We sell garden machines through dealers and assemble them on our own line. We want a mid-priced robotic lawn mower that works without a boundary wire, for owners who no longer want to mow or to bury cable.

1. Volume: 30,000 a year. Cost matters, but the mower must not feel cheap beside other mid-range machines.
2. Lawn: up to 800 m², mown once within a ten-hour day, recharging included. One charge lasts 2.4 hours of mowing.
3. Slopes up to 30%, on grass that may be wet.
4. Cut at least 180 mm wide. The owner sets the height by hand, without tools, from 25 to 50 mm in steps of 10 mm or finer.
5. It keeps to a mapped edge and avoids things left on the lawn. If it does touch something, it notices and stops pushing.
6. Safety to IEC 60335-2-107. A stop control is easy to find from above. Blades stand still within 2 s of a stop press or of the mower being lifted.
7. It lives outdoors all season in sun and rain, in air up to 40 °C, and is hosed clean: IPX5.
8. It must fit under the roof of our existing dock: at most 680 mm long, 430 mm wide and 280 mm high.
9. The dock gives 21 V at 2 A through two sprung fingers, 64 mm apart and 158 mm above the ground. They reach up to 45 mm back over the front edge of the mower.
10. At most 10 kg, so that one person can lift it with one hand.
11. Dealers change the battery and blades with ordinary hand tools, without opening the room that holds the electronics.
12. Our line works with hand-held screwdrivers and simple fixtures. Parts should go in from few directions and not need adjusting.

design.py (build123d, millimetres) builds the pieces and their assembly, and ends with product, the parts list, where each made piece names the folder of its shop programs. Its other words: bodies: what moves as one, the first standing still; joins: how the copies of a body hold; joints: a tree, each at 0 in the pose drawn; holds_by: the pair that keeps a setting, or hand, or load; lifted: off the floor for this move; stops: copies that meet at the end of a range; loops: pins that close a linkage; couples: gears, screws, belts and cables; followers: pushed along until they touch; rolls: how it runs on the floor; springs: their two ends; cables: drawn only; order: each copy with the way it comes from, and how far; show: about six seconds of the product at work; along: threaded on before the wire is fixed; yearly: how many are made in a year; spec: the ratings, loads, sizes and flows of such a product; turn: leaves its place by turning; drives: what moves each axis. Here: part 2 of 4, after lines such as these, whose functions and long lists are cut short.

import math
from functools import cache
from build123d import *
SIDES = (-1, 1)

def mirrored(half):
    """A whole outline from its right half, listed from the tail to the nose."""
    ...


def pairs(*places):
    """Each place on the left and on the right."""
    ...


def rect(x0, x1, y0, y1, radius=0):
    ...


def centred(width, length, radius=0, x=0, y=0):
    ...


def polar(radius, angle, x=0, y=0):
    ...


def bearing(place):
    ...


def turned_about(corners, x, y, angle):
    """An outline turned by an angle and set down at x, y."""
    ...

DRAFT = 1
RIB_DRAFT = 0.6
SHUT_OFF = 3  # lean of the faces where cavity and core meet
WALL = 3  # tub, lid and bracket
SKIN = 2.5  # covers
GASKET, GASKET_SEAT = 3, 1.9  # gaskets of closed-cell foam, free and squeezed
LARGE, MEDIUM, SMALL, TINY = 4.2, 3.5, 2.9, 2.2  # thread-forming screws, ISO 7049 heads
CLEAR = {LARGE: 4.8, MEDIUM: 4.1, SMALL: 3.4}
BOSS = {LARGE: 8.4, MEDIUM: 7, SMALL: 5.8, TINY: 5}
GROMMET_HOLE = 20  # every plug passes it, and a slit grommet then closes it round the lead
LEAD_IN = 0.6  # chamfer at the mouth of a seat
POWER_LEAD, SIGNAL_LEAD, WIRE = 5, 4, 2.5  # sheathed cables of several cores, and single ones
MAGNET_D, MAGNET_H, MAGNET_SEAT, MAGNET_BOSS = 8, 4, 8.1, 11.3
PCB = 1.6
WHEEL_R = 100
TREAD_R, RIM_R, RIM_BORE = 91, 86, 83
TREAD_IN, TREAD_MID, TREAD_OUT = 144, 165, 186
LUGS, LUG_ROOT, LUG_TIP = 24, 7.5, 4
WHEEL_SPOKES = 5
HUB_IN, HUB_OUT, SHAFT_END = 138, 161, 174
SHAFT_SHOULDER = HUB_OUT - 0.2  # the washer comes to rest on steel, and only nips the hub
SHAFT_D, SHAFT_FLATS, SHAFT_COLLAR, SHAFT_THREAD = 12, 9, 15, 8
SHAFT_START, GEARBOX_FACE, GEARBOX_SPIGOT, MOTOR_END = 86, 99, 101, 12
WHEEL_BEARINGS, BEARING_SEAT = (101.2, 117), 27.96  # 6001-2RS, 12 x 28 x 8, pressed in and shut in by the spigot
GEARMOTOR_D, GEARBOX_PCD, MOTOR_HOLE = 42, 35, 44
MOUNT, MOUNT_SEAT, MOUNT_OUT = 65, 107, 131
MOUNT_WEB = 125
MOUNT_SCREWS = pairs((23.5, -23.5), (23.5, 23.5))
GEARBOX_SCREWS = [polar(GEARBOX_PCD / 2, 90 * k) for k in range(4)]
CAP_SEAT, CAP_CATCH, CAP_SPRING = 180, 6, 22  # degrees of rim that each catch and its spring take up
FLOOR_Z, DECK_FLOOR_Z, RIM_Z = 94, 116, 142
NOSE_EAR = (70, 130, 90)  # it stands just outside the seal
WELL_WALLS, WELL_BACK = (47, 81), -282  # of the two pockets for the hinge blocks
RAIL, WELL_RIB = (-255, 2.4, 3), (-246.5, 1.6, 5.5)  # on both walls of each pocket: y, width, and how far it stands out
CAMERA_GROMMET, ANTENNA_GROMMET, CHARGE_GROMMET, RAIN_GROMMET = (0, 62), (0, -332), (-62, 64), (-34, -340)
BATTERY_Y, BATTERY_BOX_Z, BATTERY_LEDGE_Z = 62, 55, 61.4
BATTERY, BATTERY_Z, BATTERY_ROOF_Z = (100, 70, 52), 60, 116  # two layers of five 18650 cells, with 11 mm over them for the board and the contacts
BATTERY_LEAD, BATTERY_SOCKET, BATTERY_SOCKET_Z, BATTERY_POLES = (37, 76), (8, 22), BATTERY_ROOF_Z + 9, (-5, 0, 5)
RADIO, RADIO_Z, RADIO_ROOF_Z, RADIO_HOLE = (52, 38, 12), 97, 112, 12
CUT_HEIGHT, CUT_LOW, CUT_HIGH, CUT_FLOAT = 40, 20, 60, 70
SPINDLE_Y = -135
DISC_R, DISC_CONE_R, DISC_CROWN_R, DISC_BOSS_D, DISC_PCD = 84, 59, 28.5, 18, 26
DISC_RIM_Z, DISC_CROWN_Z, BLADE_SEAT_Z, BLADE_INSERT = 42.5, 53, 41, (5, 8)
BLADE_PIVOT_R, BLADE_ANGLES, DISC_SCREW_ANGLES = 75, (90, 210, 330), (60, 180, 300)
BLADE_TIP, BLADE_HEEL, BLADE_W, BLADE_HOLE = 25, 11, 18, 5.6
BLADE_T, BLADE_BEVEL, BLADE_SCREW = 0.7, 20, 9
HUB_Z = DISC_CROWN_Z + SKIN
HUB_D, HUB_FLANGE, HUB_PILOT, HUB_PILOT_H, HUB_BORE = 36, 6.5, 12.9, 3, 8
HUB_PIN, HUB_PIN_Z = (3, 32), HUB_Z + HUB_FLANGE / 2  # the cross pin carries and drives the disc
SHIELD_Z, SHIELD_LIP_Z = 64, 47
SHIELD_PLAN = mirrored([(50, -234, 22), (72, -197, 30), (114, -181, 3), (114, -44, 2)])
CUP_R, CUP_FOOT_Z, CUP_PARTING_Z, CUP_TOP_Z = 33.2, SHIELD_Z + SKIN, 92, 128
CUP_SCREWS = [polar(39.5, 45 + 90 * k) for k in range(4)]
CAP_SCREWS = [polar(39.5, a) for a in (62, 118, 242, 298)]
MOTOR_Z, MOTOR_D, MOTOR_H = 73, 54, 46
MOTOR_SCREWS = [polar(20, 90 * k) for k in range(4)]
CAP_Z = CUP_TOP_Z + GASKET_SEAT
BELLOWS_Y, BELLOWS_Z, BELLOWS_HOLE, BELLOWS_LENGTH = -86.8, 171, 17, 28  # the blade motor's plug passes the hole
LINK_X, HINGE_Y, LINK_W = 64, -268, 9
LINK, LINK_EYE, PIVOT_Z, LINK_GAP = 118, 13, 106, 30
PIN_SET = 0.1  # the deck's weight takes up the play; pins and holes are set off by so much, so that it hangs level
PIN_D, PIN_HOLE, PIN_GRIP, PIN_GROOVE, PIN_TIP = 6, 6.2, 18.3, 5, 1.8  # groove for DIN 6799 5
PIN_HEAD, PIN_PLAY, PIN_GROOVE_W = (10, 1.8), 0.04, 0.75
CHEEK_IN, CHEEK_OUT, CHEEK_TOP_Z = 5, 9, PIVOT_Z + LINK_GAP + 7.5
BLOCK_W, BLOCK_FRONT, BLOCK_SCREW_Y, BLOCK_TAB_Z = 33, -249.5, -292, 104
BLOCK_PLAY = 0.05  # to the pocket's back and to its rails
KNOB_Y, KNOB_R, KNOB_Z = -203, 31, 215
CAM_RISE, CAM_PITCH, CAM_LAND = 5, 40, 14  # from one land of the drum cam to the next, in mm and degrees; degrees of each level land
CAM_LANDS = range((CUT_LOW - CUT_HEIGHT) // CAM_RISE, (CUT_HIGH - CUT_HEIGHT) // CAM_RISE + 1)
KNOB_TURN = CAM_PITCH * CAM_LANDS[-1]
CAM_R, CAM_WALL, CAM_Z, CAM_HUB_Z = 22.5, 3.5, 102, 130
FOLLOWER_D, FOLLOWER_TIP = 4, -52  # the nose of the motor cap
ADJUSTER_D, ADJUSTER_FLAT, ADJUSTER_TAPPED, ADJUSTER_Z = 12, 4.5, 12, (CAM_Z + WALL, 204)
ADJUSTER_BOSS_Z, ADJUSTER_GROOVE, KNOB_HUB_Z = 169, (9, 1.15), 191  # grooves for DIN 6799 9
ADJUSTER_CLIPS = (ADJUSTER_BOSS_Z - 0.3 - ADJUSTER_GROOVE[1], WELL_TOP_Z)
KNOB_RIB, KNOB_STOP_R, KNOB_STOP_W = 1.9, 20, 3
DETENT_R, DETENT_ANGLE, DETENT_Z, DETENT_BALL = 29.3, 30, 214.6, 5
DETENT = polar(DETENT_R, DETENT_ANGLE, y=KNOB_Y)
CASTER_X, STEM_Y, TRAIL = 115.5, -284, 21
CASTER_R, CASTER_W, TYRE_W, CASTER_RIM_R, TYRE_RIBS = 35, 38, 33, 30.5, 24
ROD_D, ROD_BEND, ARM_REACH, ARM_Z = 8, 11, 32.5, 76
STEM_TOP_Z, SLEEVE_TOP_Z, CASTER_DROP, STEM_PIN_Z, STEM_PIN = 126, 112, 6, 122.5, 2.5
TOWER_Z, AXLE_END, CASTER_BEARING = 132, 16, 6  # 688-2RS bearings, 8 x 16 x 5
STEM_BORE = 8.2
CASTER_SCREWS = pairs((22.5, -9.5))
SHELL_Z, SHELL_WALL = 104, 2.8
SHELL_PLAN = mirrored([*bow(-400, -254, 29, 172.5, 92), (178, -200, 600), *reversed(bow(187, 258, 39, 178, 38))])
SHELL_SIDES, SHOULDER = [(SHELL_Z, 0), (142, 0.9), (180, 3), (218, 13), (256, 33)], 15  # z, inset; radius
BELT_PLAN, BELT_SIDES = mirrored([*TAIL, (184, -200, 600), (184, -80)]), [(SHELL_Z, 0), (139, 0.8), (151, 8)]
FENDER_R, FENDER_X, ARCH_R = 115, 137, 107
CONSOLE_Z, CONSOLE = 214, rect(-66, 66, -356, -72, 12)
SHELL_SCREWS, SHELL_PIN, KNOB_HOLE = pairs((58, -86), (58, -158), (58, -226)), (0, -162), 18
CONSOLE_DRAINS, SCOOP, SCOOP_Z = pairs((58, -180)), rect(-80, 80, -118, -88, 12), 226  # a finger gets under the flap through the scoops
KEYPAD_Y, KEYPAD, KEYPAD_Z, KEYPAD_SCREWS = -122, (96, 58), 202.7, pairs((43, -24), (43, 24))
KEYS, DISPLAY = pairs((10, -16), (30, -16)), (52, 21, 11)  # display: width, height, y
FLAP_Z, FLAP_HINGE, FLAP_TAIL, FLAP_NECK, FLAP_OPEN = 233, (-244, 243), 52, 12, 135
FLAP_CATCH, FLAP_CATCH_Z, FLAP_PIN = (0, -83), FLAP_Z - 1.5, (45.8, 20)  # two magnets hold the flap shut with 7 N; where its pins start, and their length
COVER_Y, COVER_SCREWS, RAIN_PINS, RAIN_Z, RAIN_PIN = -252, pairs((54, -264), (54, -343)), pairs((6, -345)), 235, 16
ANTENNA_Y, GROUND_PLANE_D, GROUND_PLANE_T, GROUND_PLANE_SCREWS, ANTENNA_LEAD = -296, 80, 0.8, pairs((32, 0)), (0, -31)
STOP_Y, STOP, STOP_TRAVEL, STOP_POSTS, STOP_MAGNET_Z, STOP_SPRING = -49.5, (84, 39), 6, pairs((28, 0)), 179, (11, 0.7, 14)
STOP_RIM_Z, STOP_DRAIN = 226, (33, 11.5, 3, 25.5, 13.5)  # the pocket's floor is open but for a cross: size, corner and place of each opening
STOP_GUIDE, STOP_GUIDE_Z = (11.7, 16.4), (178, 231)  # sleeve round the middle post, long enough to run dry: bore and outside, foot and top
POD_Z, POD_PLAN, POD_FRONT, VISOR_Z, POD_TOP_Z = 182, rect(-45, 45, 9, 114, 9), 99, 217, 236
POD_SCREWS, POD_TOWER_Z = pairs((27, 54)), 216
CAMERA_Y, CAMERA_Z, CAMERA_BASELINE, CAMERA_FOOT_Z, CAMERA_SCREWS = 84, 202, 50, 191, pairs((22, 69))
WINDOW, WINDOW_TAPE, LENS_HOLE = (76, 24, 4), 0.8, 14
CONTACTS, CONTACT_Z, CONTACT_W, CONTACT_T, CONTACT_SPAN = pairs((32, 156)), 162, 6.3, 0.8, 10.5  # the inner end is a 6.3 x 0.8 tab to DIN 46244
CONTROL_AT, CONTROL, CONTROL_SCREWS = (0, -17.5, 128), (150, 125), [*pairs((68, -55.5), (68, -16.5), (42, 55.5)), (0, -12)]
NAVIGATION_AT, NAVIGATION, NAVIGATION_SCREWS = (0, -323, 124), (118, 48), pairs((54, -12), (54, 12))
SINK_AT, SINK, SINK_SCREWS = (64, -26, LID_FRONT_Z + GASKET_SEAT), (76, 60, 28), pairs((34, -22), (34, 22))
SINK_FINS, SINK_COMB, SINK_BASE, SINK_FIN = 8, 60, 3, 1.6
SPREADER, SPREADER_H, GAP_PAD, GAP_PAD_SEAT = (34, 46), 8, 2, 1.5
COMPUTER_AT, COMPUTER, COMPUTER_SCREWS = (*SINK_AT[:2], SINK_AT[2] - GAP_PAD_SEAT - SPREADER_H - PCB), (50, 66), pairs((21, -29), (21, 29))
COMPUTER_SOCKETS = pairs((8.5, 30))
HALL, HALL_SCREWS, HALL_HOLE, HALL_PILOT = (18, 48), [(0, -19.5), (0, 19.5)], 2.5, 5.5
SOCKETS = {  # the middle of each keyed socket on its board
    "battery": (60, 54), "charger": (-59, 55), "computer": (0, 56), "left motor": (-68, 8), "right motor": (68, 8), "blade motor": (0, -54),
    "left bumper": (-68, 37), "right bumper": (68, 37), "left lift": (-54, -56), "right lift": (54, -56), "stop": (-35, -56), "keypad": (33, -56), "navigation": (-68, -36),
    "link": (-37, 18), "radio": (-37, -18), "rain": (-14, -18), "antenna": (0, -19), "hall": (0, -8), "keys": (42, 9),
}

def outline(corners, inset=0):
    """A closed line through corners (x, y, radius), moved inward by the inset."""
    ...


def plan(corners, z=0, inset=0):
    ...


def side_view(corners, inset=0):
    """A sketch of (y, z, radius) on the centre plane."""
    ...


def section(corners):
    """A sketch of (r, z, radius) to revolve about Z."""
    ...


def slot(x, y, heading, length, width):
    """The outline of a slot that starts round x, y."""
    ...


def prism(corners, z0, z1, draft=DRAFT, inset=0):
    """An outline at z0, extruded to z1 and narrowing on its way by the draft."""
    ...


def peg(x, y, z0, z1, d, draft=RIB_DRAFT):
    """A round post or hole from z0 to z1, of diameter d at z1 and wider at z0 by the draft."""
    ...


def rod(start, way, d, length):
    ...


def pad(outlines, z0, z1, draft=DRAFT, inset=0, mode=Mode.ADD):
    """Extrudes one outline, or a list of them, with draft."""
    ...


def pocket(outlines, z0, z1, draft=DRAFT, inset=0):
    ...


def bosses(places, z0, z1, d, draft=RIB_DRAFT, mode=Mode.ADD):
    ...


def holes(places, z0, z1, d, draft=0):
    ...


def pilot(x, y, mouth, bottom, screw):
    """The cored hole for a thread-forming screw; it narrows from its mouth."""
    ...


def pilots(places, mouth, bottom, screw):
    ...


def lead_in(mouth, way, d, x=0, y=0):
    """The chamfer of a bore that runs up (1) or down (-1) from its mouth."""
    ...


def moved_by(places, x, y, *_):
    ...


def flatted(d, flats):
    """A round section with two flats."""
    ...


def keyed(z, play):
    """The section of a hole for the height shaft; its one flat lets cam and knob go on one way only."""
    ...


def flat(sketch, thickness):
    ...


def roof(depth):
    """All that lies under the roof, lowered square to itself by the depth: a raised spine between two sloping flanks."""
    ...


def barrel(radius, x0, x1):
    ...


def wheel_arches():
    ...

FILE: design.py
def shell_hull(inset):
    """The shell with its belt, fenders and contact pads as a full body, smaller by the inset."""
    foot = SHELL_Z - inset
    levels = lambda corners, sides: [plan(corners, z if z > SHELL_Z else foot, lean + 1.05 * inset) for z, lean in sides]
    with BuildPart() as hull:
        loft(levels(SHELL_PLAN, SHELL_SIDES))
        add(roof(inset), mode=Mode.INTERSECT)
        fillet(hull.faces().filter_by(lambda face: face.center().Z > 150).sort_by(SortBy.AREA)[-1].edges(), SHOULDER - inset)
        loft(levels(BELT_PLAN, BELT_SIDES), ruled=True)
        add([*[barrel(FENDER_R - inset, s * 120, s * 200) & prism(rect(s * (FENDER_X - 1), s * 184.6, -130, 130), foot, 220, RIB_DRAFT, inset) for s in SIDES],
             *[prism(centred(15, 21, 3.5, x, y - 0.5), CONTACT_Z - inset, CONTACT_Z - 22, -3, 0.9 * inset) for x, y in CONTACTS]])
    return hull.part


def shell_recesses(grown):
    """The console with its scoops, the stop button's pocket and the camera pod's seat."""
    return [prism(corners, z - grown, 255, -DRAFT, -grown - 0.5) for corners, z in
            ((CONSOLE, CONSOLE_Z), (SCOOP, SCOOP_Z), (centred(*STOP, 6, y=STOP_Y), CONSOLE_Z), (mirrored([(45, 9, 8), (45, POD_FRONT + 2, 2)]), POD_Z))]


@cache
def make_shell():
    under = CONSOLE_Z - SHELL_WALL
    keypad, plane = moved_by(KEYPAD_SCREWS, 0, KEYPAD_Y), moved_by(GROUND_PLANE_SCREWS, 0, ANTENNA_Y)
    dead = math.radians(180 - KNOB_TURN)
    stop_reach = KNOB_STOP_R * math.tan(dead) - (KNOB_RIB + KNOB_STOP_W) / 2 / math.cos(dead)
    *drain, drain_x, drain_y = STOP_DRAIN
    with BuildPart() as room:
        add(shell_hull(SHELL_WALL))
        add(shell_recesses(SHELL_WALL), mode=Mode.SUBTRACT)
        add([*[peg(x, y, 175, RIM_Z + WALL, BOSS[LARGE]) for x, y, _ in pairs(NOSE_EAR)],
             *[peg(x, y, CONTACT_Z, CONTACT_Z - 10, BOSS[SMALL]) for x, y in CONTACTS],
             *[peg(x, y, under + 1, KEYPAD_Z + PCB, BOSS[SMALL]) for x, y in keypad],
             *[peg(x, y, under + 1, CONSOLE_Z - 10, BOSS[SMALL]) for x, y in plane],
             *[peg(x, y, under + 1, CONSOLE_Z - 11, BOSS[MEDIUM]) for x, y in COVER_SCREWS],
             peg(*DETENT, under + 1, DETENT_Z - 11, 12.5), peg(0, STOP_Y, under + 1, STOP_GUIDE_Z[0], STOP_GUIDE[1])], mode=Mode.SUBTRACT)
    with BuildPart() as shell:
        add(shell_hull(0))
        add([room.part, *wheel_arches(), *shell_recesses(0)], mode=Mode.SUBTRACT)
        add([*[peg(x, y, POD_Z - 1, POD_TOWER_Z, 13.6) for x, y in POD_SCREWS],
             *[peg(x, y, POD_Z - 1, CAMERA_FOOT_Z, BOSS[SMALL]) for x, y in CAMERA_SCREWS],
             peg(0, STOP_Y, CONSOLE_Z - 1, STOP_GUIDE_Z[1], STOP_GUIDE[1]), peg(*FLAP_CATCH, CONSOLE_Z - 1, FLAP_CATCH_Z, MAGNET_BOSS),
             prism(slot(-stop_reach, KNOB_Y - KNOB_STOP_R, 0, 2 * stop_reach, KNOB_STOP_W), CONSOLE_Z - 1, KNOB_Z + 6, RIB_DRAFT),  # the knob's rib meets its ends
             *[prism(centred(2.2, 7, x=s * 30, y=CONSOLE[2][1] - 2), CONSOLE_Z - 1, FLAP_Z, RIB_DRAFT) for s in SIDES]])  # the flap lies on these
        add([*[pilot(x, y, RIM_Z + WALL, RIM_Z + 17.5, LARGE) for x, y, _ in pairs(NOSE_EAR)],
             *[peg(x, y, POD_Z - SHELL_WALL, POD_TOWER_Z - SKIN, 8.6) for x, y in POD_SCREWS],
             *[pilot(x, y, CAMERA_FOOT_Z, POD_Z, SMALL) for x, y in CAMERA_SCREWS],
             *[pilot(x, y, CONTACT_Z, CONTACT_Z - 10, SMALL) for x, y in CONTACTS],
             *[prism(centred(CONTACT_W + 0.6, 1.6, x=x, y=y - 6.4), CONTACT_Z, CONTACT_Z - 3, 0) for x, y in CONTACTS],
             *[pilot(x, y, KEYPAD_Z + PCB, CONSOLE_Z - 0.9, SMALL) for x, y in keypad],
             *[pilot(x, y, CONSOLE_Z, CONSOLE_Z - 10, SMALL) for x, y in plane],
             *[pilot(x, y, CONSOLE_Z, CONSOLE_Z - 11, MEDIUM) for x, y in COVER_SCREWS],
             peg(*DETENT, CONSOLE_Z, DETENT_Z - 11, 7.9, 0), peg(0, STOP_Y, *STOP_GUIDE_Z[::-1], STOP_GUIDE[0]),
             peg(*FLAP_CATCH, FLAP_CATCH_Z, FLAP_CATCH_Z - MAGNET_H, MAGNET_SEAT), peg(*FLAP_CATCH, under, FLAP_CATCH_Z - MAGNET_H - 2, 7),
             peg(*CAMERA_GROMMET, POD_Z, POD_Z - SHELL_WALL, GROMMET_HOLE, 0)], mode=Mode.SUBTRACT)
        holes(POD_SCREWS, POD_TOWER_Z - SKIN, POD_TOWER_Z, CLEAR[MEDIUM])
        through = [(SHELL_SCREWS, CLEAR[LARGE]), ([SHELL_PIN], 4.7), ([(0, KNOB_Y)], KNOB_HOLE), (moved_by(KEYS, 0, KEYPAD_Y), 13), (moved_by(STOP_POSTS, 0, STOP_Y), 8.3),
                   (CONSOLE_DRAINS, 6), (moved_by([ANTENNA_LEAD], 0, ANTENNA_Y), 8), (RAIN_PINS, 8)]
        add([*[peg(x, y, CONSOLE_Z, under, d, 0) for places, d in through for x, y in places],
             prism(centred(*DISPLAY[:2], 1, y=KEYPAD_Y + DISPLAY[2]), CONSOLE_Z, under, 0),
             *[prism(centred(*drain, x, STOP_Y + y), CONSOLE_Z, under, 0) for x, y in pairs((drain_x, drain_y), (drain_x, -drain_y))]], mode=Mode.SUBTRACT)
        # The dial: a tick for each cutting height, and a long one every 10 mm
        pocket([turned_about(rect(KNOB_R + 1.5, KNOB_R + (4.5 if k % 2 else 6.5), -0.6, 0.6), 0, KNOB_Y, 90 - CAM_PITCH * k) for k in CAM_LANDS], CONSOLE_Z, CONSOLE_Z - 0.4, 5)
    return shell.part


def hinge_cores():
    return [rod((s * (FLAP_PIN[0] - 0.3), *FLAP_HINGE), (s, 0, 0), 3.2, 80) for s in SIDES]


def make_top_flap():
    front, (hinge_y, hinge_z) = CONSOLE[2][1], FLAP_HINGE
    corners = mirrored([(FLAP_TAIL, hinge_y - 4, 3.5), (FLAP_TAIL, hinge_y + FLAP_NECK, 1), (66, hinge_y + FLAP_NECK, 3.5), (66, front, 12)])
    with BuildPart() as room:
        pad(corners, FLAP_Z - 1, 255, inset=SKIN)
        add(roof(SKIN), mode=Mode.INTERSECT)
        pocket([rect(s * (FLAP_PIN[0] - 1.8), s * FLAP_TAIL, hinge_y - 4, hinge_y + 4) for s in SIDES], 255, hinge_z - 3.8, RIB_DRAFT)  # knuckles; their blind holes and the console's walls keep the pins in
        bosses([FLAP_CATCH], 255, FLAP_Z, MAGNET_BOSS, mode=Mode.SUBTRACT)
    with BuildPart() as flap:
        pad(corners, FLAP_Z, 255)
        add(roof(0), mode=Mode.INTERSECT)
        add([room.part, *hinge_cores()], mode=Mode.SUBTRACT)
        holes([FLAP_CATCH], FLAP_Z, FLAP_Z + MAGNET_H, MAGNET_SEAT, RIB_DRAFT)
        holes([FLAP_CATCH], FLAP_Z, FLAP_Z + MAGNET_H + 2.5, 6.5, RIB_DRAFT)
    return flap.part


def cover_cores():
    return [rod((s * FLAP_TAIL, *FLAP_HINGE), (s, 0, 0), 2.95, 80) for s in SIDES]


def flap_rest(grown):
    """The slope that the open flap leans on."""
    with BuildPart() as wedge:
        extrude(side_view(turned_about(rect(0, 30, -10, 5.6 + grown), *FLAP_HINGE, FLAP_OPEN)), FLAP_TAIL + 0.5 + grown, both=True)
    return wedge.part


def make_rear_cover():
    arm = FLAP_HINGE[0] + FLAP_NECK - 1.5
    corners = mirrored([(66, CONSOLE[0][1], 12), (66, arm, 3.5), (FLAP_TAIL + 0.5, arm, 3.5), (FLAP_TAIL + 0.5, COVER_Y, 1)])
    dish = centred(30, 12, 5, y=RAIN_PINS[0][1])
    with BuildPart() as room:
        pad(corners, CONSOLE_Z - 1, 255, RIB_DRAFT, SKIN)
        add(roof(SKIN), mode=Mode.INTERSECT)
        pocket(dish, RAIN_Z - SKIN, 250, -3, -SKIN)
        add(flap_rest(SKIN), mode=Mode.SUBTRACT)
        bosses(COVER_SCREWS, 255, CONSOLE_Z, 11.6, mode=Mode.SUBTRACT)
        bosses(RAIN_PINS, RAIN_Z, RAIN_Z - 8, 7, mode=Mode.SUBTRACT)
    with BuildPart() as cover:
        pad(corners, CONSOLE_Z, 255, RIB_DRAFT)
        add(roof(0), mode=Mode.INTERSECT)
        add([room.part, flap_rest(0), *cover_cores()], mode=Mode.SUBTRACT)
        pocket(dish, RAIN_Z, 250, -3)
        holes(COVER_SCREWS, 255, CONSOLE_Z + SKIN, 7.4, RIB_DRAFT)
        holes(COVER_SCREWS, CONSOLE_Z, CONSOLE_Z + SKIN, CLEAR[MEDIUM])
        holes(RAIN_PINS, RAIN_Z, RAIN_Z - 8, 3.1)
    return cover.part


def make_stop_button():
    foot, seat = STOP_RIM_Z, CONSOLE_Z + STOP_SPRING[2]
    profile = [(-25, 170), (25, 170), (25, 236), (-25, 248)]
    with BuildPart() as room:
        pad(centred(*STOP, 6), foot - 1, 250, inset=SKIN)
        extrude(side_view(profile, SKIN), 60, both=True, mode=Mode.INTERSECT)
    with BuildPart() as posts:
        bosses(STOP_POSTS, 250, CONSOLE_Z - SHELL_WALL, 7.6)
        bosses([(0, 0)], 250, STOP_MAGNET_Z, MAGNET_BOSS)
        pad([centred(*size, x=x) for x, _ in STOP_POSTS for size in ((13, 1.6), (1.6, 13))], 250, seat, RIB_DRAFT)  # spring seats
        pad(centred(2 * STOP_POSTS[1][0] - 2, 2.2), 250, STOP_GUIDE_Z[1] + STOP_TRAVEL, RIB_DRAFT)  # it ends the stroke on the sleeve, under the button's own roof
        extrude(side_view(profile, 1), 60, both=True, mode=Mode.INTERSECT)
    with BuildPart() as button:
        pad(centred(*STOP, 6), foot, 250)
        extrude(side_view(profile), 60, both=True, mode=Mode.INTERSECT)
        fillet(button.faces().sort_by(Axis.Z)[-1].edges(), 2)
        add(room.part, mode=Mode.SUBTRACT)
        add(posts.part)
        pilots(STOP_POSTS, CONSOLE_Z - SHELL_WALL, 238.5, LARGE)
        holes([(0, 0)], STOP_MAGNET_Z, STOP_MAGNET_Z + MAGNET_H, MAGNET_SEAT, RIB_DRAFT)
        holes([(0, 0)], STOP_MAGNET_Z, 238.5, 6.4, RIB_DRAFT)
    return button.part


def under_visor():
    """The room ahead of the camera's window."""
    with BuildPart() as room:
        extrude(side_view([(POD_FRONT, POD_Z - 5), (150, POD_Z - 5), (150, VISOR_Z), (POD_FRONT, VISOR_Z - 0.5)]), 55, both=True)
    return room.part


def lens_cores():
    return [rod((s * CAMERA_BASELINE / 2, POD_FRONT - 5, CAMERA_Z), (0, 1, 0), LENS_HOLE, 10) for s in SIDES]


def make_camera_pod():
    foot = POD_Z + GASKET_SEAT
    profile = [(0, 170), (120, 170), (120, 222), (99, POD_TOP_Z, 14), (22, POD_TOP_Z, 8), (0, 218)]
    with BuildPart() as room:
        pad(POD_PLAN, foot - 1, 240, inset=SKIN)
        extrude(side_view(profile, SKIN), 60, both=True, mode=Mode.INTERSECT)
        pocket(rect(-50, 50, POD_FRONT - 2.9, POD_FRONT + 0.8), 240, foot - 2, RIB_DRAFT)  # the wall behind the window
        bosses(POD_SCREWS, 240, POD_TOWER_Z, BOSS[MEDIUM], mode=Mode.SUBTRACT)
    with BuildPart() as pod:
        pad(POD_PLAN, foot, 240)
        extrude(side_view(profile), 60, both=True, mode=Mode.INTERSECT)
        crown = [face.edges() for face in pod.faces() if face.normal_at().Z > 0.3]
        fillet([edge for edges in crown for edge in edges if sum(edge in others for others in crown) == 1], 4)
        add([room.part, under_visor(), *lens_cores()], mode=Mode.SUBTRACT)
        pilots(POD_SCREWS, POD_TOWER_Z, POD_TOP_Z - SKIN, MEDIUM)
    return pod.part


CONTACT_BEND, CONTACT_LEGS, CONTACT_BACK = 1, (8, 14), 6  # inner radius, front leg and terminal


def make_charging_contact():
    t, r = CONTACT_T, CONTACT_BEND
    with BuildPart() as contact:
        extrude(side_view([(CONTACT_SPAN + t, -CONTACT_LEGS[0]), (CONTACT_SPAN + t, t, r + t), (-CONTACT_BACK - t, t, r + t), (-CONTACT_BACK - t, -CONTACT_LEGS[1]),
                           (-CONTACT_BACK, -CONTACT_LEGS[1]), (-CONTACT_BACK, 0, r), (CONTACT_SPAN, 0, r), (CONTACT_SPAN, -CONTACT_LEGS[0])]), CONTACT_W / 2, both=True)
        holes([(0, 0)], 0, t, CLEAR[SMALL])
    return contact.part


# Wheel drives: z runs outward along the axle

def make_motor_mount(stock=0):
    """The stock is what the mould leaves in the bearing seat for boring."""
    foot, web = MOUNT_SEAT + GASKET_SEAT, MOUNT_WEB + WALL
    with BuildPart() as mount:
        pad(centred(MOUNT, MOUNT, 4), MOUNT_OUT, foot, RIB_DRAFT)
        pocket(centred(MOUNT, MOUNT, 4), foot, MOUNT_WEB, RIB_DRAFT, WALL)
        pocket(centred(MOUNT, MOUNT, 4), MOUNT_OUT, web, DRAFT, SKIN)
        bosses([(0, 0)], MOUNT_WEB, GEARBOX_FACE, 32.6)  # bearing tube
        bosses(GEARBOX_SCREWS, MOUNT_WEB, GEARBOX_FACE, 7.6)
        pad([turned_about(rect(15, MOTOR_HOLE / 2 + 0.05, -1.2, 1.2), 0, 0, 45 + 90 * k) for k in range(4)], MOUNT_WEB, GEARBOX_FACE, RIB_DRAFT)  # they centre it in the tub's bore
        bosses([(0, 0)], web, MOUNT_WEB + 7.5, 26.2)
        holes([(0, 0)], GEARBOX_FACE, MOUNT_WEB, BEARING_SEAT - stock, RIB_DRAFT * bool(stock))  # seat of two 6001 bearings
        holes([(0, 0)], MOUNT_WEB, MOUNT_WEB + 7.5, 22)  # seat of the shaft seal
        add([lead_in(GEARBOX_FACE, 1, BEARING_SEAT), lead_in(MOUNT_WEB + 7.5, -1, 22)], mode=Mode.SUBTRACT)
        holes(GEARBOX_SCREWS, web, GEARBOX_FACE, 4.3, RIB_DRAFT)
        holes(MOUNT_SCREWS, MOUNT_WEB, web, CLEAR[LARGE])
    return mount.part


def make_wheel_shaft():
    r, collar, thread = SHAFT_D / 2, SHAFT_COLLAR / 2, SHAFT_THREAD / 2
    inner, outer, shoulder = WHEEL_BEARINGS[0] + 8, WHEEL_BEARINGS[1], SHAFT_SHOULDER
    with BuildPart() as shaft:
        revolve(section([(0, SHAFT_START), (r - 1, SHAFT_START), (r, SHAFT_START + 1), (r, inner), (collar, inner), (collar, outer), (r, outer),
                         (r, shoulder - 0.4), (r - 0.4, shoulder), (3, shoulder), (3, shoulder + 2.5), (thread, shoulder + 2.5), (thread, SHAFT_END - 1), (thread - 1, SHAFT_END), (0, SHAFT_END)]), Axis.Z)
        for z0, z1 in ((SHAFT_START, GEARBOX_SPIGOT), (HUB_IN, shoulder)):
            pocket([rect(s * SHAFT_FLATS / 2, s * 8, -8, 8) for s in SIDES], z0, z1, 0)
    return shaft.part


def cap_notches():
    """The cap's catches snap into these; each is cored through the dish, and drains the wheel."""
    notch = Solid.make_loft([outline(rect(r, RIM_BORE + deep, -w, w)).moved(Pos(0, 0, z)) for z, r, deep, w in ((TREAD_IN - 6, 77.4, 0.9, 7.2), (CAP_SEAT + SKIN + 0.2, 79.8, 0.4, 4.8))], ruled=True)
    return [notch.rotate(Axis.Z, 360 * (k + 0.5) / WHEEL_SPOKES) for k in range(WHEEL_SPOKES)]


def make_wheel_body():
    spokes = [360 * k / WHEEL_SPOKES + 18 for k in range(WHEEL_SPOKES)]
    rim_in = TREAD_IN - 1
    with BuildPart() as ribs:
        pad([turned_about(rect(6, 84.5, -1.2, 1.2), 0, 0, a + 180 * k / WHEEL_SPOKES) for a in spokes for k in (0, 1)], 133, CAP_SEAT, RIB_DRAFT)
        revolve(section([(0, 139), (27, 139), (27, 136), (60, 137.5), (84.3, 145), (84.3, CAP_SEAT), (80, CAP_SEAT), (72, 166), (20, HUB_OUT - 2), (0, HUB_OUT - 2)]), Axis.Z, mode=Mode.INTERSECT)
    with BuildPart() as wheel:
        # The ring round the mount's nose is a labyrinth
        revolve(section([(0, HUB_IN), (25.3, HUB_IN, 1), (25.5, 132), (27.9, 132), (28, 134.5), (60, 136, 60), (RIM_R + 0.2, rim_in), (RIM_R - 0.2, TREAD_OUT), (RIM_BORE + 0.6, TREAD_OUT),
                         (RIM_BORE - 0.3, TREAD_OUT - 2.5), (RIM_BORE - 0.7, rim_in + 2.2, 1.5), (59.6, 139, 57),
                         (29, 137.6), (27, 141), (9, 141, 1), (8.8, HUB_OUT), (0, HUB_OUT)]), Axis.Z)
        add(ribs.part)
        add(cap_notches(), mode=Mode.SUBTRACT)
        extrude(Pos(0, 0, HUB_IN) * flatted(SHAFT_D + 0.1, SHAFT_FLATS + 0.1), HUB_OUT - HUB_IN, mode=Mode.SUBTRACT)
        extrude(Pos(0, 0, HUB_IN) * flatted(SHAFT_D + 0.9, SHAFT_FLATS + 0.9), 1, taper=30, mode=Mode.SUBTRACT)  # lead-in
    return wheel.part


def make_wheel_tread():
    lug = [(TREAD_R - 1, -LUG_ROOT / 2), (WHEEL_R, -LUG_TIP / 2, 0.8), (WHEEL_R, LUG_TIP / 2, 0.8), (TREAD_R - 1, LUG_ROOT / 2)]
    with BuildPart() as tread:
        seat = lambda z: RIM_R + 0.2 - 0.4 * (z - TREAD_IN + 1) / (TREAD_OUT - TREAD_IN + 1)
        revolve(section([(seat(TREAD_IN), TREAD_IN), (TREAD_R - 0.3, TREAD_IN), (TREAD_R, TREAD_MID), (TREAD_R - 0.3, TREAD_OUT), (seat(TREAD_OUT), TREAD_OUT)]), Axis.Z)
        for end, stagger in ((TREAD_OUT, 0), (TREAD_IN, 0.5)):
            with PolarLocations(0, LUGS, 360 / LUGS * stagger):
                add(prism(lug, TREAD_MID, end, RIB_DRAFT))
    return tread.part


def make_wheel_cap():
    top, edge = CAP_SEAT + SKIN, RIM_BORE - 0.6
    blades = [turned_about([(27, -5, 4), (66, -34, 5), (73, 12, 5), (27, 9, 4)], 0, 0, 360 * k / WHEEL_SPOKES) for k in range(WHEEL_SPOKES)]
    sectors = lambda corners, arc: [Solid.revolve(section(corners), arc, Axis.Z).rotate(Axis.Z, 360 * (k + 0.5) / WHEEL_SPOKES - arc / 2) for k in range(WHEEL_SPOKES)]
    with BuildPart() as cap:
        revolve(section([(0, top + 0.8), (12, top + 0.8), (15, CAP_SEAT), (edge - 0.1, CAP_SEAT), (edge, top), (78.4, top), (77, top + 0.8), (75.6, top),
                         (17, top), (14, TREAD_OUT - 0.3), (0, TREAD_OUT - 0.3)]), Axis.Z)
        pad(blades, CAP_SEAT, CAP_SEAT - 4, 20, -1.6)
        pocket(blades, top, top - 4, 20)
        pocket(rect(edge - 0.7, edge + 1, -12, 12), CAP_SEAT, top, 0)  # a flat keeps the gate's stub off the wheel
        # Each catch stands on a strip of rim that a slot sets free; a screwdriver in the slot draws it back
        add(sectors([(edge - 1, CAP_SEAT), (edge - 0.1, CAP_SEAT), (RIM_BORE + 0.25, top - 0.6), (RIM_BORE + 0.25, top), (edge - 1, top)], CAP_CATCH))
        add(sectors([(78.8, CAP_SEAT), (edge - 1.8, CAP_SEAT), (edge - 1.8, top), (78.8, top)], CAP_SPRING), mode=Mode.SUBTRACT)
    return cap.part


def make_gearmotor_case():
    r = GEARMOTOR_D / 2
    with BuildPart() as case:
        revolve(section([(0, MOTOR_END), (r - 1.5, MOTOR_END, 1), (r - 1.5, 20), (r - 0.5, 20), (r - 0.5, 55), (r, 55), (r, GEARBOX_FACE), (13.92, GEARBOX_FACE), (13.92, GEARBOX_SPIGOT),
                         (10, GEARBOX_SPIGOT), (10, SHAFT_START - 4), (0, SHAFT_START - 4)]), Axis.Z)
        holes(GEARBOX_SCREWS, GEARBOX_FACE, GEARBOX_FACE - 9, 4)
    return case.part


def make_gearmotor_output():
    with BuildPart() as carrier:
        bosses([(0, 0)], SHAFT_START - 4, GEARBOX_FACE, 19.9, 0)
        bosses([(0, 0)], GEARBOX_FACE, GEARBOX_SPIGOT, 16, 0)
        extrude(Pos(0, 0, SHAFT_START - 1) * flatted(SHAFT_D + 0.05, SHAFT_FLATS + 0.12), 20, mode=Mode.SUBTRACT)
    return carrier.part


# Casters: the origin of arm, housing and cap is on the ground under the stem

ARM_PATH = [(0, 0, STEM_TOP_Z), (0, 0, ARM_Z), (-ARM_REACH, 0, ARM_Z), (-ARM_REACH, -TRAIL, CASTER_R), (AXLE_END, -TRAIL, CASTER_R)]


def make_caster_arm():
    with BuildPart() as arm:
        with BuildLine():
            FilletPolyline(*ARM_PATH, radius=ROD_BEND)
        with BuildSketch(Plane.XY.offset(STEM_TOP_Z)):
            Circle(ROD_D / 2)
        sweep()
        add(rod((-ROD_D, 0, STEM_PIN_Z), (1, 0, 0), STEM_PIN, 2 * ROD_D), mode=Mode.SUBTRACT)
    return arm.part


def make_caster_housing(stock=0):
    """The stock is what the mould leaves in the bore for reaming."""
    with BuildPart() as housing:
        pad(mirrored([(12, -17, 4), (28.5, -15, 4), (28.5, 12, 3), (19.5, 12, 1), (12, 23, 6)]), FLOOR_Z, FLOOR_Z - WALL)
        bosses([(0, 0)], FLOOR_Z, SLEEVE_TOP_Z, 14.6)
        bosses([(0, 0)], FLOOR_Z - WALL, FLOOR_Z - 5.5, 14.5, 10)
        holes([(0, 0)], SLEEVE_TOP_Z, FLOOR_Z - 6, STEM_BORE - stock, RIB_DRAFT * bool(stock))
        holes(CASTER_SCREWS, FLOOR_Z - WALL, FLOOR_Z, CLEAR[MEDIUM])
    return housing.part


def stem_pin_core():
    return rod((-40, 0, STEM_PIN_Z), (1, 0, 0), STEM_PIN, 50)


def make_stem_cap():
    """The magnet lies shut in between its roof and the end of the stem."""
    with BuildPart() as cap:
        bosses([(0, 0)], SLEEVE_TOP_Z + CASTER_DROP, TOWER_Z, 13.2, DRAFT)
        holes([(0, 0)], SLEEVE_TOP_Z + CASTER_DROP, STEM_TOP_Z + MAGNET_H + 0.2, ROD_D + 0.15, RIB_DRAFT)
        add(stem_pin_core(), mode=Mode.SUBTRACT)
    return cap.part


def make_caster_wheel():
    half, r, seat = CASTER_W / 2, CASTER_RIM_R, CASTER_BEARING
    side = [(r - 0.2, half, 1.8), (r - 2.7, half, 0.5), (r - 3, 1.4, 1), (10.6, 1.4, 1), (10.45, seat + 5.5), (8.3, seat + 5.5), (7.96, seat + 3), (7.96, seat), (7.1, seat)]
    with BuildPart() as wheel:
        revolve(section([(r, 0), *side, (7, 0), *[(u, -z, *rest) for u, z, *rest in reversed(side)]]), Axis.Z)
        for s in SIDES:
            with PolarLocations(0, 6):
                add(prism(rect(9.5, r - 1.5, -0.9, 0.9), s, s * (seat + 5), RIB_DRAFT))
    return wheel.part


def make_caster_tyre():
    half, r = TYRE_W / 2, CASTER_R - 0.8
    seat = CASTER_RIM_R - 0.2 * half / (CASTER_W / 2)
    with BuildPart() as rib:
        loft([plan(rect(r - 1.2, top, -w, w), z) for z, top, w in ((-11.5, r - 0.1, 0.3), (-5, CASTER_R - 0.1, 0.9), (0, CASTER_R, 1), (5, CASTER_R - 0.1, 0.9), (11.5, r - 0.1, 0.3))], ruled=True)
    with BuildPart() as tyre:
        revolve(section([(CASTER_RIM_R, 0), (seat, -half), (r - 0.4, -half, 2.5), (r, 0), (r - 0.4, half, 2.5), (seat, half)]), Axis.Z)
        with PolarLocations(0, TYRE_RIBS):
            add(rib.part)
    return tyre.part

# Parallelogram

def pin_set(z, end):
    """How far a pin lies off the middle of its link's eye: the lower link pushes, the upper one pulls. end: 1 at the hinge, -1 at the deck."""
    return PIN_SET * end * (1 if z == PIVOT_Z else -1)


def pivot_cores(y, reach, end):
    """The two stacked pin holes of one side, from the inner cheek outward."""
    return [rod((reach - CHEEK_OUT - 1, y + 2 * pin_set(z, end), z), (1, 0, 0), PIN_HOLE, 70) for z in (PIVOT_Z, PIVOT_Z + LINK_GAP)]


def cheeks(x, y0, y1):
    return [rect(x + s * CHEEK_IN, x + s * CHEEK_OUT, y0, y1) for s in SIDES]


def under_tab():
    """The room under the hinge block's screw tab."""
    return prism(rect(-8.7, 8.7, -60, WELL_BACK - HINGE_Y + 0.2), BLOCK_TAB_Z, FLOOR_Z - 2, -SHUT_OFF)


def make_hinge_block():
    """It tapers like its pocket, and is wedged between the pocket's back and its two rails; the screw only holds it up."""
    (rail_y, rail_w, rail_reach), half = RAIL, BLOCK_W / 2
    screw, back, rail = BLOCK_SCREW_Y - HINGE_Y, WELL_BACK + BLOCK_PLAY - HINGE_Y, rail_y - HINGE_Y
    front = rail - rail_w / 2 - BLOCK_PLAY
    with BuildPart() as block:
        pad(rect(-half, half, back, BLOCK_FRONT - HINGE_Y, 1), FLOOR_Z, FLOOR_Z + SKIN, RIB_DRAFT)
        pocket([rect(s * (half - rail_reach + 0.2), s * (half + 2), front, rail + rail_w / 2 + 0.6, 0.6) for s in SIDES], FLOOR_Z, FLOOR_Z + SKIN, -RIB_DRAFT)
        pad(mirrored([(CHEEK_OUT, back), (CHEEK_OUT, front - 3.6), (half, front - 3.6), (half, front), (CHEEK_IN, front), (CHEEK_IN, back + 3.6)]), FLOOR_Z, CHEEK_TOP_Z, RIB_DRAFT)
        pad(rect(-8.7, 8.7, screw - 8, -12, 1.5), BLOCK_TAB_Z, BLOCK_TAB_Z + WALL)
        add([under_tab(), *pivot_cores(0, 0, 1)], mode=Mode.SUBTRACT)
        holes([(0, screw)], BLOCK_TAB_Z, BLOCK_TAB_Z + WALL, CLEAR[LARGE])
    return block.part


def link_cores():
    return [[rod((s * (LINK_X - LINK_W), y, 0), (s, 0, 0), PIN_HOLE, 60) for y in (0, LINK)] for s in SIDES]


def make_deck_link():
    """Two arms and a cross bar of channel section; the origin is on the rear pivot."""
    w, half, r = LINK_W / 2, 5.5, LINK_EYE / 2
    eye = revolved((0, -w - 0.1), (r - LEAD_IN, -w - 0.1), (r, LEAD_IN - w - 0.1), (r, w + 0.1 - LEAD_IN), (r - LEAD_IN, w + 0.1), (0, w + 0.1))
    frame = mirrored([(LINK_X - w, 27), (LINK_X - w, 0), (LINK_X + w, 0), (LINK_X + w, LINK), (LINK_X - w, LINK), (LINK_X - w, 40, 1)])
    with BuildPart() as link:
        for z in (-half, half):
            pad(frame, 0, z, RIB_DRAFT)
        add([eye.moved(Location((s * LINK_X, y, 0), (0, 90, 0))) for s in SIDES for y in (0, LINK)])
        arms = [rect(s * LINK_X - 2.3, s * LINK_X + 2.3, y0, y1, 1) for s in SIDES for y0, y1 in ((8.5, 33), (35, 58), (60, 83), (85, LINK - 8.5))]
        pocket([*arms, *[centred(21.4, 8.4, 1, 23.4 * k, 33.5) for k in range(-2, 3)]], -half, half - SKIN, RIB_DRAFT)
        add([core for cores in link_cores() for core in cores], mode=Mode.SUBTRACT)
    return link.part


def make_pivot_pin():
    r, groove, (head, height) = (PIN_D - PIN_PLAY) / 2, PIN_GROOVE / 2, PIN_HEAD
    land = -PIN_GRIP - PIN_GROOVE_W
    with BuildPart() as pin:
        revolve(section([(0, height), (head / 2, height, 0.4), (head / 2, 0), (r, 0), (r, -PIN_GRIP), (groove, -PIN_GRIP), (groove, land), (r, land),
                         (r, land - PIN_TIP + 0.5), (r - 0.5, land - PIN_TIP), (0, land - PIN_TIP)]), Axis.Z)
    return pin.part


# Deck: the origin is on the ground under the spindle

def cup_cores():
    right = pivot_cores(HINGE_Y + LINK - SPINDLE_Y, LINK_X, -1)
    return [[core.mirror(Plane.YZ) for core in right], right]


def make_motor_cup():
    y = HINGE_Y + LINK - SPINDLE_Y
    with BuildPart() as cup:
        revolve(section([(11, SHIELD_Z + LEAD_IN), (11 + LEAD_IN, SHIELD_Z), (13.4, SHIELD_Z), (13.5, MOTOR_Z - WALL), (CUP_R - 2.9, MOTOR_Z - WALL), (CUP_R - 2.8, CUP_FOOT_Z), (CUP_R - 0.3, CUP_FOOT_Z), (CUP_R, CUP_PARTING_Z),
                         (CUP_R - 0.35, CUP_TOP_Z), (CUP_R - 3.4, CUP_TOP_Z), (CUP_R - 3.9, MOTOR_Z, 1), (11, MOTOR_Z)]), Axis.Z)
        for screws, end, rib in ((CUP_SCREWS, CUP_FOOT_Z, CUP_FOOT_Z), (CAP_SCREWS, CAP_Z, CUP_TOP_Z - 1)):
            bosses(screws, CUP_PARTING_Z, end, BOSS[MEDIUM])
            pad([turned_about(rect(CUP_R - 2, 37.2, -1.3, 1.3), 0, 0, bearing(at)) for at in screws], CUP_PARTING_Z, rib, RIB_DRAFT)
        for s in SIDES:  # the forks of the links
            pad([*cheeks(s * LINK_X, y - 7.5, y + 12), rect(s * 50, s * (LINK_X + CHEEK_OUT), y + 10, y + 13.6)], CUP_PARTING_Z, CHEEK_TOP_Z, RIB_DRAFT)
            pad(rect(s * (CUP_R - 2), s * 52, y + 10, y + 13.6), CUP_PARTING_Z, CUP_TOP_Z - 1, RIB_DRAFT)
            pad([(s * 30.5, -8), (s * 34, -19), (s * 57, y - 6), (s * 57, -3), (s * 31.5, -3)], CUP_PARTING_Z, CUP_PARTING_Z + WALL)
        for screws, end, cored in ((CUP_SCREWS, CUP_FOOT_Z, CUP_FOOT_Z + 12), (CAP_SCREWS, CAP_Z, CAP_Z - 12)):
            pilots(screws, end, cored, MEDIUM)
            holes(screws, CUP_PARTING_Z, cored, 3.6, RIB_DRAFT)
        holes(MOTOR_SCREWS, MOTOR_Z - WALL, MOTOR_Z, 4.5)
        add([core for cores in cup_cores() for core in cores], mode=Mode.SUBTRACT)
    return cup.part


def make_motor_cap():
    r, tip = FOLLOWER_D / 2, FOLLOWER_TIP
    with BuildPart() as nose:  # the deck lies on the height cam with it, and is free to rise off it
        pad(rect(-r, r, tip, -13), CAP_Z, CAP_Z + 15, RIB_DRAFT)
        extrude(side_view([(tip - 1, CAP_Z - 1), (-10, CAP_Z - 1), (-28, CAP_Z + 14.5, 5), (-43, CAP_Z + 14.5, 5), (tip - 1, CAP_Z + 4)]), 12, both=True, mode=Mode.INTERSECT)
        add(rod((0, tip, CAP_Z), (0, 1, 0), FOLLOWER_D, 14).split(Plane.XY.offset(CAP_Z), Keep.BOTTOM))
    with BuildPart() as cap:
        bosses([(0, 0)], CAP_Z, CAP_Z + WALL, 2 * CUP_R + 2)
        pad([slot(*at, bearing(at) + 180, 10, 10) for at in CAP_SCREWS], CAP_Z, CAP_Z + WALL)
        add(nose.part)
        pad(centred(26, 2.4, y=-30), CAP_Z + 1, CAP_Z + 10, RIB_DRAFT)
        revolve(section([(CUP_R - 6, CAP_Z), (CUP_R - 5.9, CAP_Z - 5), (CUP_R - 3.9, CAP_Z - 5), (CUP_R - 3.7, CAP_Z)]), Axis.Z)
        holes(CAP_SCREWS, CAP_Z, CAP_Z + WALL, CLEAR[MEDIUM])
        holes([(0, 0)], CAP_Z, CAP_Z + WALL, GROMMET_HOLE)
    return cap.part


def make_deck_shield():
    corners = moved_by_corners(SHIELD_PLAN, -SPINDLE_Y)
    (x, y0), y1, top = corners[2][:2], corners[3][1], SHIELD_Z + SKIN
    with BuildPart() as shield:
        pad(corners, SHIELD_Z, top)
        pad([rect(s * (x - 2.8), s * x, y0 + 4, y1 - 2) for s in SIDES], SHIELD_Z, SHIELD_LIP_Z)
        pad([turned_about(rect(46, reach, -1, 1), 0, 0, a) for a, reach in ((0, 108), (35, 128), (90, 86), (145, 128), (180, 108))], top, top + 5)
        stops = pairs((96, 28))  # they meet the tub when the deck has floated all the way
        bosses(stops, top, DECK_FLOOR_Z - (CUT_FLOAT - CUT_HEIGHT), 8)
        holes(stops, DECK_FLOOR_Z, top, 4)
        holes([(0, 0)], SHIELD_Z, top, 52)
        holes(CUP_SCREWS, SHIELD_Z, top, CLEAR[MEDIUM])
    return shield.part


def moved_by_corners(corners, y, x=0):
    return [(u + x, v + y, *rest) for u, v, *rest in corners]


def make_blade_motor_stator():
    r, top = MOTOR_D / 2, MOTOR_Z + MOTOR_H
    with BuildPart() as stator:
        revolve(section([(4.05, MOTOR_Z - 2), (10.95, MOTOR_Z - 2), (10.95, MOTOR_Z), (r, MOTOR_Z, 1), (r, MOTOR_Z + 9), (r - 0.6, MOTOR_Z + 9), (r - 0.6, top - 9), (r, top - 9), (r, top, 2), (0, top),
                         (0, top - 3), (4.05, top - 3), (4.05, top - 11), (14.3, top - 11), (14.3, MOTOR_Z + 10), (4.05, MOTOR_Z + 10)]), Axis.Z)
        holes(MOTOR_SCREWS, MOTOR_Z, MOTOR_Z + 8, 4)
    return stator.part


def make_blade_motor_rotor():
    foot, top, r = HUB_Z - HUB_PILOT_H, MOTOR_Z + MOTOR_H, HUB_BORE / 2 - 0.01
    with BuildPart() as rotor:
        revolve(section([(0, foot), (r - 0.5, foot), (r, foot + 0.5), (r, MOTOR_Z + 10.1), (14, MOTOR_Z + 10.1), (14, top - 11.1), (r, top - 11.1), (r, top - 3.5), (0, top - 3.5)]), Axis.Z)
        add(rod((0, -HUB_BORE, HUB_PIN_Z), (0, 1, 0), HUB_PIN[0], 2 * HUB_BORE), mode=Mode.SUBTRACT)
    return rotor.part


DISC_SCREWS = [polar(DISC_PCD / 2, a) for a in DISC_SCREW_ANGLES]
BLADE_PIVOTS = [polar(BLADE_PIVOT_R, a) for a in BLADE_ANGLES]


def make_disc_hub():
    bore, pilot, r = HUB_BORE / 2, HUB_PILOT / 2, HUB_D / 2
    with BuildPart() as hub:
        revolve(section([(bore, -HUB_PILOT_H), (pilot - 0.5, -HUB_PILOT_H), (pilot, 0.5 - HUB_PILOT_H), (pilot, 0), (r, 0), (r, HUB_FLANGE), (bore + 0.5, HUB_FLANGE), (bore, HUB_FLANGE - 0.5)]), Axis.Z)
        holes(DISC_SCREWS, 0, HUB_FLANGE, 3)
        add(rod((0, -r, HUB_PIN_Z - HUB_Z), (0, 1, 0), HUB_PIN[0], HUB_D), mode=Mode.SUBTRACT)
    return hub.part


def make_blade_disc():
    boss, hub, r = DISC_BOSS_D / 2, HUB_D / 2, BLADE_PIVOT_R
    eye = [(r - 8.5, -17, 30), (r - 5, -36, 0.6), (r + 6, -15, 30), (r + 6, 15, 30), (r - 5, 36, 0.6), (r - 8.5, 17, 30)]
    dimples = [[(r - 4.5, s * 10), (r - 4.8, s * 26, 0.6), (r + 0.5, s * 21, 1), (r + 3, s * 10)] for s in SIDES]
    with BuildPart() as disc:
        revolve(section([(0, DISC_CROWN_Z - 3.5), (boss - 0.1, DISC_CROWN_Z - 3.5, 1), (boss, DISC_CROWN_Z), (DISC_CROWN_R, DISC_CROWN_Z, 3), (DISC_CONE_R, DISC_RIM_Z, 3), (DISC_R, DISC_RIM_Z),
                         (DISC_R - 0.1, DISC_RIM_Z + SKIN, 1), (DISC_CONE_R + 0.5, DISC_RIM_Z + SKIN, 3), (DISC_CROWN_R + 0.5, HUB_Z, 3), (HUB_PILOT / 2 + 0.08, HUB_Z),
                         (HUB_PILOT / 2 + 0.03, HUB_Z - HUB_PILOT_H - 0.6), (0, HUB_Z - HUB_PILOT_H - 0.6)]), Axis.Z)
        revolve(section([(hub + 0.3, HUB_Z), (hub + 2.5, HUB_Z), (hub + 2.4, HUB_Z + 5.5), (hub + 1, HUB_Z + 5.5), (hub + 0.4, HUB_Z + 4.9)]), Axis.Z)  # this collar shuts the cross pin in
        pad([turned_about(eye, 0, 0, a) for a in BLADE_ANGLES], BLADE_SEAT_Z, DISC_RIM_Z + 0.5, -5)  # a seat over each blade
        pocket([turned_about(dimple, 0, 0, a) for a in BLADE_ANGLES for dimple in dimples], BLADE_SEAT_Z, DISC_RIM_Z + 0.6, 5)
        bosses(BLADE_PIVOTS, DISC_RIM_Z + 1, BLADE_SEAT_Z + BLADE_INSERT[1], 11, DRAFT)  # each screw's shoulder bears on a brass insert
        holes(BLADE_PIVOTS, BLADE_SEAT_Z, BLADE_SEAT_Z + BLADE_INSERT[1], BLADE_INSERT[0])
        holes(DISC_SCREWS, DISC_CROWN_Z, HUB_Z, 3.4)
    return disc.part


BLADE_PLAN = [(-BLADE_HEEL, -5.5, 0.5), (-3, -BLADE_W / 2, 0.5), (BLADE_TIP, -BLADE_W / 2), (BLADE_TIP, BLADE_W / 2), (-3, BLADE_W / 2, 0.5), (-BLADE_HEEL, 5.5, 0.5)]


def make_blade():
    land = BLADE_T / math.tan(math.radians(BLADE_BEVEL))
    with BuildPart() as blade:
        pad(BLADE_PLAN, 0, BLADE_T, 0)
        for s in SIDES:  # both long edges are ground
            extrude(side_view([(s * BLADE_W / 2, 0), (s * BLADE_W / 2, BLADE_T), (s * (BLADE_W / 2 - land), BLADE_T)]), BLADE_TIP + 1, both=True, mode=Mode.SUBTRACT)
        holes([(0, 0)], 0, BLADE_T, BLADE_HOLE)
    return blade.part


def make_blade_screw():
    """An M4 shoulder screw; the origin is under the head, the shank points to -z."""
    shoulder = BLADE_SEAT_Z - CUT_HEIGHT
    with BuildPart() as screw:
        revolve(section([(0, 2), (2.6, 2), (4.4, 0.6), (4.4, 0), (2.65, 0), (2.65, -shoulder), (2, -shoulder), (2, -BLADE_SCREW), (0, -BLADE_SCREW)]), Axis.Z)
        cross_recess(4, 2)
    return screw.part


BELLOWS_FOLDS = [(r, 5 + 6 * k + rise) for k in range(3) for r, rise in ((4.4, 0), (6.6, 3))]
BELLOWS_NECK, BELLOWS_TIP, BELLOWS_GRIP = BELLOWS_HOLE / 2 + 0.4, 4, 0.4  # the neck is larger than its hole, the tip's bore smaller than the lead
BELLOWS_BORE = [*[(POWER_LEAD / 2 - BELLOWS_GRIP, z) for z in (BELLOWS_LENGTH, 23)], *[(r - 1.4, z) for r, z in reversed(BELLOWS_FOLDS)], (3.2, 0.2), (6.2, 0.2), (6.4, -WALL - 3)]


def along_bellows(corners):
    return revolved(*corners).rotate(Axis.X, 90)


def make_cable_bellows():
    """Its flanges stand closer than the wall is thick. They are no larger than the hole in the motor cap, which they pass with the plug."""
    flange, nip = GROMMET_HOLE / 2, 0.2
    with BuildPart() as bellows:
        add(along_bellows([(8, -WALL - 3), (flange, -WALL - 1), (flange, nip - WALL), (BELLOWS_NECK, nip - WALL), (BELLOWS_NECK, -nip), (flange, -nip), (flange, 2.2), (4.6, 2.2),
                           *BELLOWS_FOLDS, (BELLOWS_TIP, 23), (BELLOWS_TIP, BELLOWS_LENGTH), *BELLOWS_BORE]))
    return bellows.part


# Height adjuster; the origin is on the ground under its shaft

def make_height_shaft():
    r, (foot, top), (groove, width) = ADJUSTER_D / 2, ADJUSTER_Z, ADJUSTER_GROOVE
    grooves = [corner for z in ADJUSTER_CLIPS for corner in ((r, z), (groove / 2, z), (groove / 2, z + width), (r, z + width))]
    with BuildPart() as shaft:
        revolve(section([(0, foot), (r - LEAD_IN, foot), (r, foot + LEAD_IN), *grooves, (r, top - LEAD_IN), (r - LEAD_IN, top), (0, top)]), Axis.Z)
        for z0, z1 in ((foot, CAM_HUB_Z + 0.5), (KNOB_HUB_Z - 0.5, top)):
            pocket(rect(ADJUSTER_FLAT, 8, -8, 8), z0, z1, 0)
        holes([(0, 0)], foot, foot + ADJUSTER_TAPPED, 4)
        holes([(0, 0)], top, top - ADJUSTER_TAPPED, 4)
    return shaft.part


def make_height_cam():
    """An open drum whose rim climbs from one level land to the next, so that the deck's weight cannot turn it. Turned clockwise, it lifts the deck."""
    level = lambda k: CAP_Z - FOLLOWER_D / 2 + CAM_RISE * k
    first, top, base = 90 - KNOB_TURN, level(CAM_LANDS[-1]), CAM_Z + WALL
    track = [(first - 24, top), (first - 21, level(CAM_LANDS[0])), *[(90 + CAM_PITCH * k + s * CAM_LAND / 2, level(k)) for k in CAM_LANDS for s in SIDES][1:-1]]
    with BuildPart() as cam:
        revolve(section([(0, CAM_Z), (CAM_R, CAM_Z), (CAM_R - 0.5, top), (CAM_R - CAM_WALL + 0.5, top), (CAM_R - CAM_WALL, base), (9, base), (8.7, CAM_HUB_Z), (0, CAM_HUB_Z)]), Axis.Z)
        loft([section(rect(15, CAM_R + 5, z, top + 2)).rotate(Axis.Z, angle) for angle, z in track], ruled=True, mode=Mode.SUBTRACT)
        extrude(keyed(base, 0.05), CAM_HUB_Z - base, taper=-0.52, mode=Mode.SUBTRACT)
        holes([(0, 0)], CAM_Z, base, 4.5)
        holes([polar(14, 60 * k) for k in range(6)], CAM_Z, base, 8)  # water and clippings fall through
    return cam.part


def detent_notches():
    """One click for each land of the cam."""
    notch = Solid.extrude(side_view([(-4.15, KNOB_Z - 1), (4.15, KNOB_Z - 1), (0, KNOB_Z + 1.39)]).moved(Pos(KNOB_R - 5, 0, 0)), (6, 0, 0))
    return [notch.rotate(Axis.Z, DETENT_ANGLE + CAM_PITCH * k) for k in CAM_LANDS]


def make_height_knob():
    top, grip_top, seat = 228, 240, ADJUSTER_Z[1]
    bar = centred(22, 2 * KNOB_R - 9, 7)
    with BuildPart() as knob:
        revolve(section([(0, top), (KNOB_R - 0.3, top, 3), (KNOB_R, KNOB_Z), (KNOB_R - 3.4, KNOB_Z), (KNOB_R - 3.6, top - SKIN, 1), (0, top - SKIN)]), Axis.Z)
        pad(bar, top - 1, grip_top, 4)
        fillet(knob.faces().sort_by(Axis.Z)[-1].edges(), 2)
        pocket(bar, top - SKIN, grip_top - SKIN, 4, 2.4)
        pad(mirrored([(2.4, KNOB_R - 1.5), (0, KNOB_R + 3.5, 0.6)]), KNOB_Z, top - 3)  # pointer
        for reach, end in ((KNOB_R - 2, top - 1), (KNOB_R - 6.5, grip_top - 1.5)):  # the rib that meets the stop
            pad(rect(-KNOB_RIB / 2, KNOB_RIB / 2, 7, reach), KNOB_Z, end, -RIB_DRAFT)
        bosses([(0, 0)], grip_top - 1.5, KNOB_HUB_Z, 16.4, 0.8)
        holes([(0, 0)], grip_top, seat + WALL, 11, 2)
        holes([(0, 0)], seat, seat + WALL, 4.5)
        extrude(keyed(KNOB_HUB_Z, 0.2), seat - KNOB_HUB_Z, taper=RIB_DRAFT, mode=Mode.SUBTRACT)
        add(detent_notches(), mode=Mode.SUBTRACT)
    return knob.part


# Boards, bare; their parts are placed by machine

def board(size, screws, hole=3.2):
    with BuildPart() as pcb:
        pad(centred(*size, 3), 0, PCB, 0)
        holes(screws, 0, PCB, hole)
    return pcb.part


def make_control_board():
    with BuildPart() as pcb:
        add(board(CONTROL, CONTROL_SCREWS))
        holes(moved_by(pairs((8, -3.2)), *SOCKETS["battery"]), 0, PCB, 3)  # for the pegs of the Mega-Fit socket
    return pcb.part


def make_navigation_board():
    return board(NAVIGATION, NAVIGATION_SCREWS)


def make_keypad_board():
    return board(KEYPAD, KEYPAD_SCREWS)


def make_hall_board():
    return board(HALL, HALL_SCREWS, HALL_HOLE)


SINK_SECTION = [(-SINK[0] / 2, SINK_BASE), (-SINK[0] / 2, 0), (SINK[0] / 2, 0), (SINK[0] / 2, SINK_BASE), *[
    (x + dx, z) for k in range(SINK_FINS) for x in [SINK_COMB / 2 - k * (SINK_COMB - SINK_FIN) / (SINK_FINS - 1)]
    for dx, z in ((0, SINK_BASE), (0, SINK[2]), (-SINK_FIN, SINK[2]), (-SINK_FIN, SINK_BASE))]]


def make_heat_sink():
    with BuildPart() as sink:
        extrude(section(SINK_SECTION), SINK[1] / 2, both=True)
        holes(SINK_SCREWS, 0, SINK_BASE, CLEAR[SMALL])
    return sink.part


# Bought units

def make_vision_computer():
    with BuildPart() as module:
        add(board(COMPUTER, COMPUTER_SCREWS, HALL_HOLE))
        pad(centred(*SPREADER, 1), PCB, PCB + SPREADER_H, 0)  # aluminium spreader on processor and memory
        pad([centred(14, 6, 0, *at) for at in COMPUTER_SOCKETS], 0, -5, 0)  # keyed sockets, open to the front
    return module.part


def make_gap_pad():
    return flat(plan(centred(*SPREADER, 1)), GAP_PAD)


def make_battery_pack():
    with BuildPart() as pack:
        with Locations((0, 0, BATTERY[2] / 2)):
            Box(*BATTERY)
        fillet(pack.edges().filter_by(Axis.Y), 9)
        pocket([centred(7, 0.8, 0, BATTERY_LEAD[0], BATTERY_LEAD[1] - BATTERY_Y + y) for y in BATTERY_POLES], BATTERY[2], BATTERY[2] - 9, 0)
    return pack.part


def make_battery_socket():
    """It snaps into the roof of the battery's bay, and the pack slides onto its three blades; z = 0 is the roof's underside."""
    (width, length), pack = BATTERY_SOCKET, BATTERY_Z + BATTERY[2] - BATTERY_ROOF_Z
    half = length / 2
    with BuildPart() as socket:
        pad(centred(width + 4, length + 4, 1), pack + 0.5, 0, 0)
        pad(centred(width, length - 5), 0, BATTERY_SOCKET_Z - BATTERY_ROOF_Z, 0)
        for s in SIDES:
            extrude(side_view([(s * y, z) for y, z in ((half - 1, 0), (half, 0), (half, WALL), (half + 0.7, WALL), (half - 0.2, WALL + 3), (half - 1, WALL + 3))]), width / 2, both=True)
        pad([centred(4, 0.8, y=y) for y in BATTERY_POLES], pack + 0.5, pack - 7.5, 0)
    return socket.part


def make_radio_module():
    return flat(plan(centred(*RADIO[:2], 3)), RADIO[2])


def make_satellite_antenna():
    with BuildPart() as antenna:
        pad(centred(44, 44, 4), 0, 5, 0)
        pad(centred(36, 36, 3), 5, 10, 0)
    return antenna.part


def make_stereo_camera():
    foot = CAMERA_FOOT_Z - CAMERA_Z
    with BuildPart() as camera:
        Box(76, 16, -2 * foot)
        fillet(camera.edges().filter_by(Axis.Y), 3)
        add([rod((s * CAMERA_BASELINE / 2, 0, 0), (0, 1, 0), 12, 11.5) for s in SIDES])
        pad([centred(9, 14, 2, x, y - CAMERA_Y + 2) for x, y in CAMERA_SCREWS], foot, foot + 2, 0)
        holes(moved_by(CAMERA_SCREWS, 0, -CAMERA_Y), foot, foot + 2, CLEAR[SMALL])
    return camera.part


def make_camera_window():
    return flat(plan(centred(*WINDOW)), 2)


def revolved(*corners):
    with BuildPart() as part:
        revolve(section(list(corners)), Axis.Z)
    return part.part


def ring(bore, outside, height):
    return revolved((bore / 2, 0), (outside / 2, 0), (outside / 2, height), (bore / 2, height))
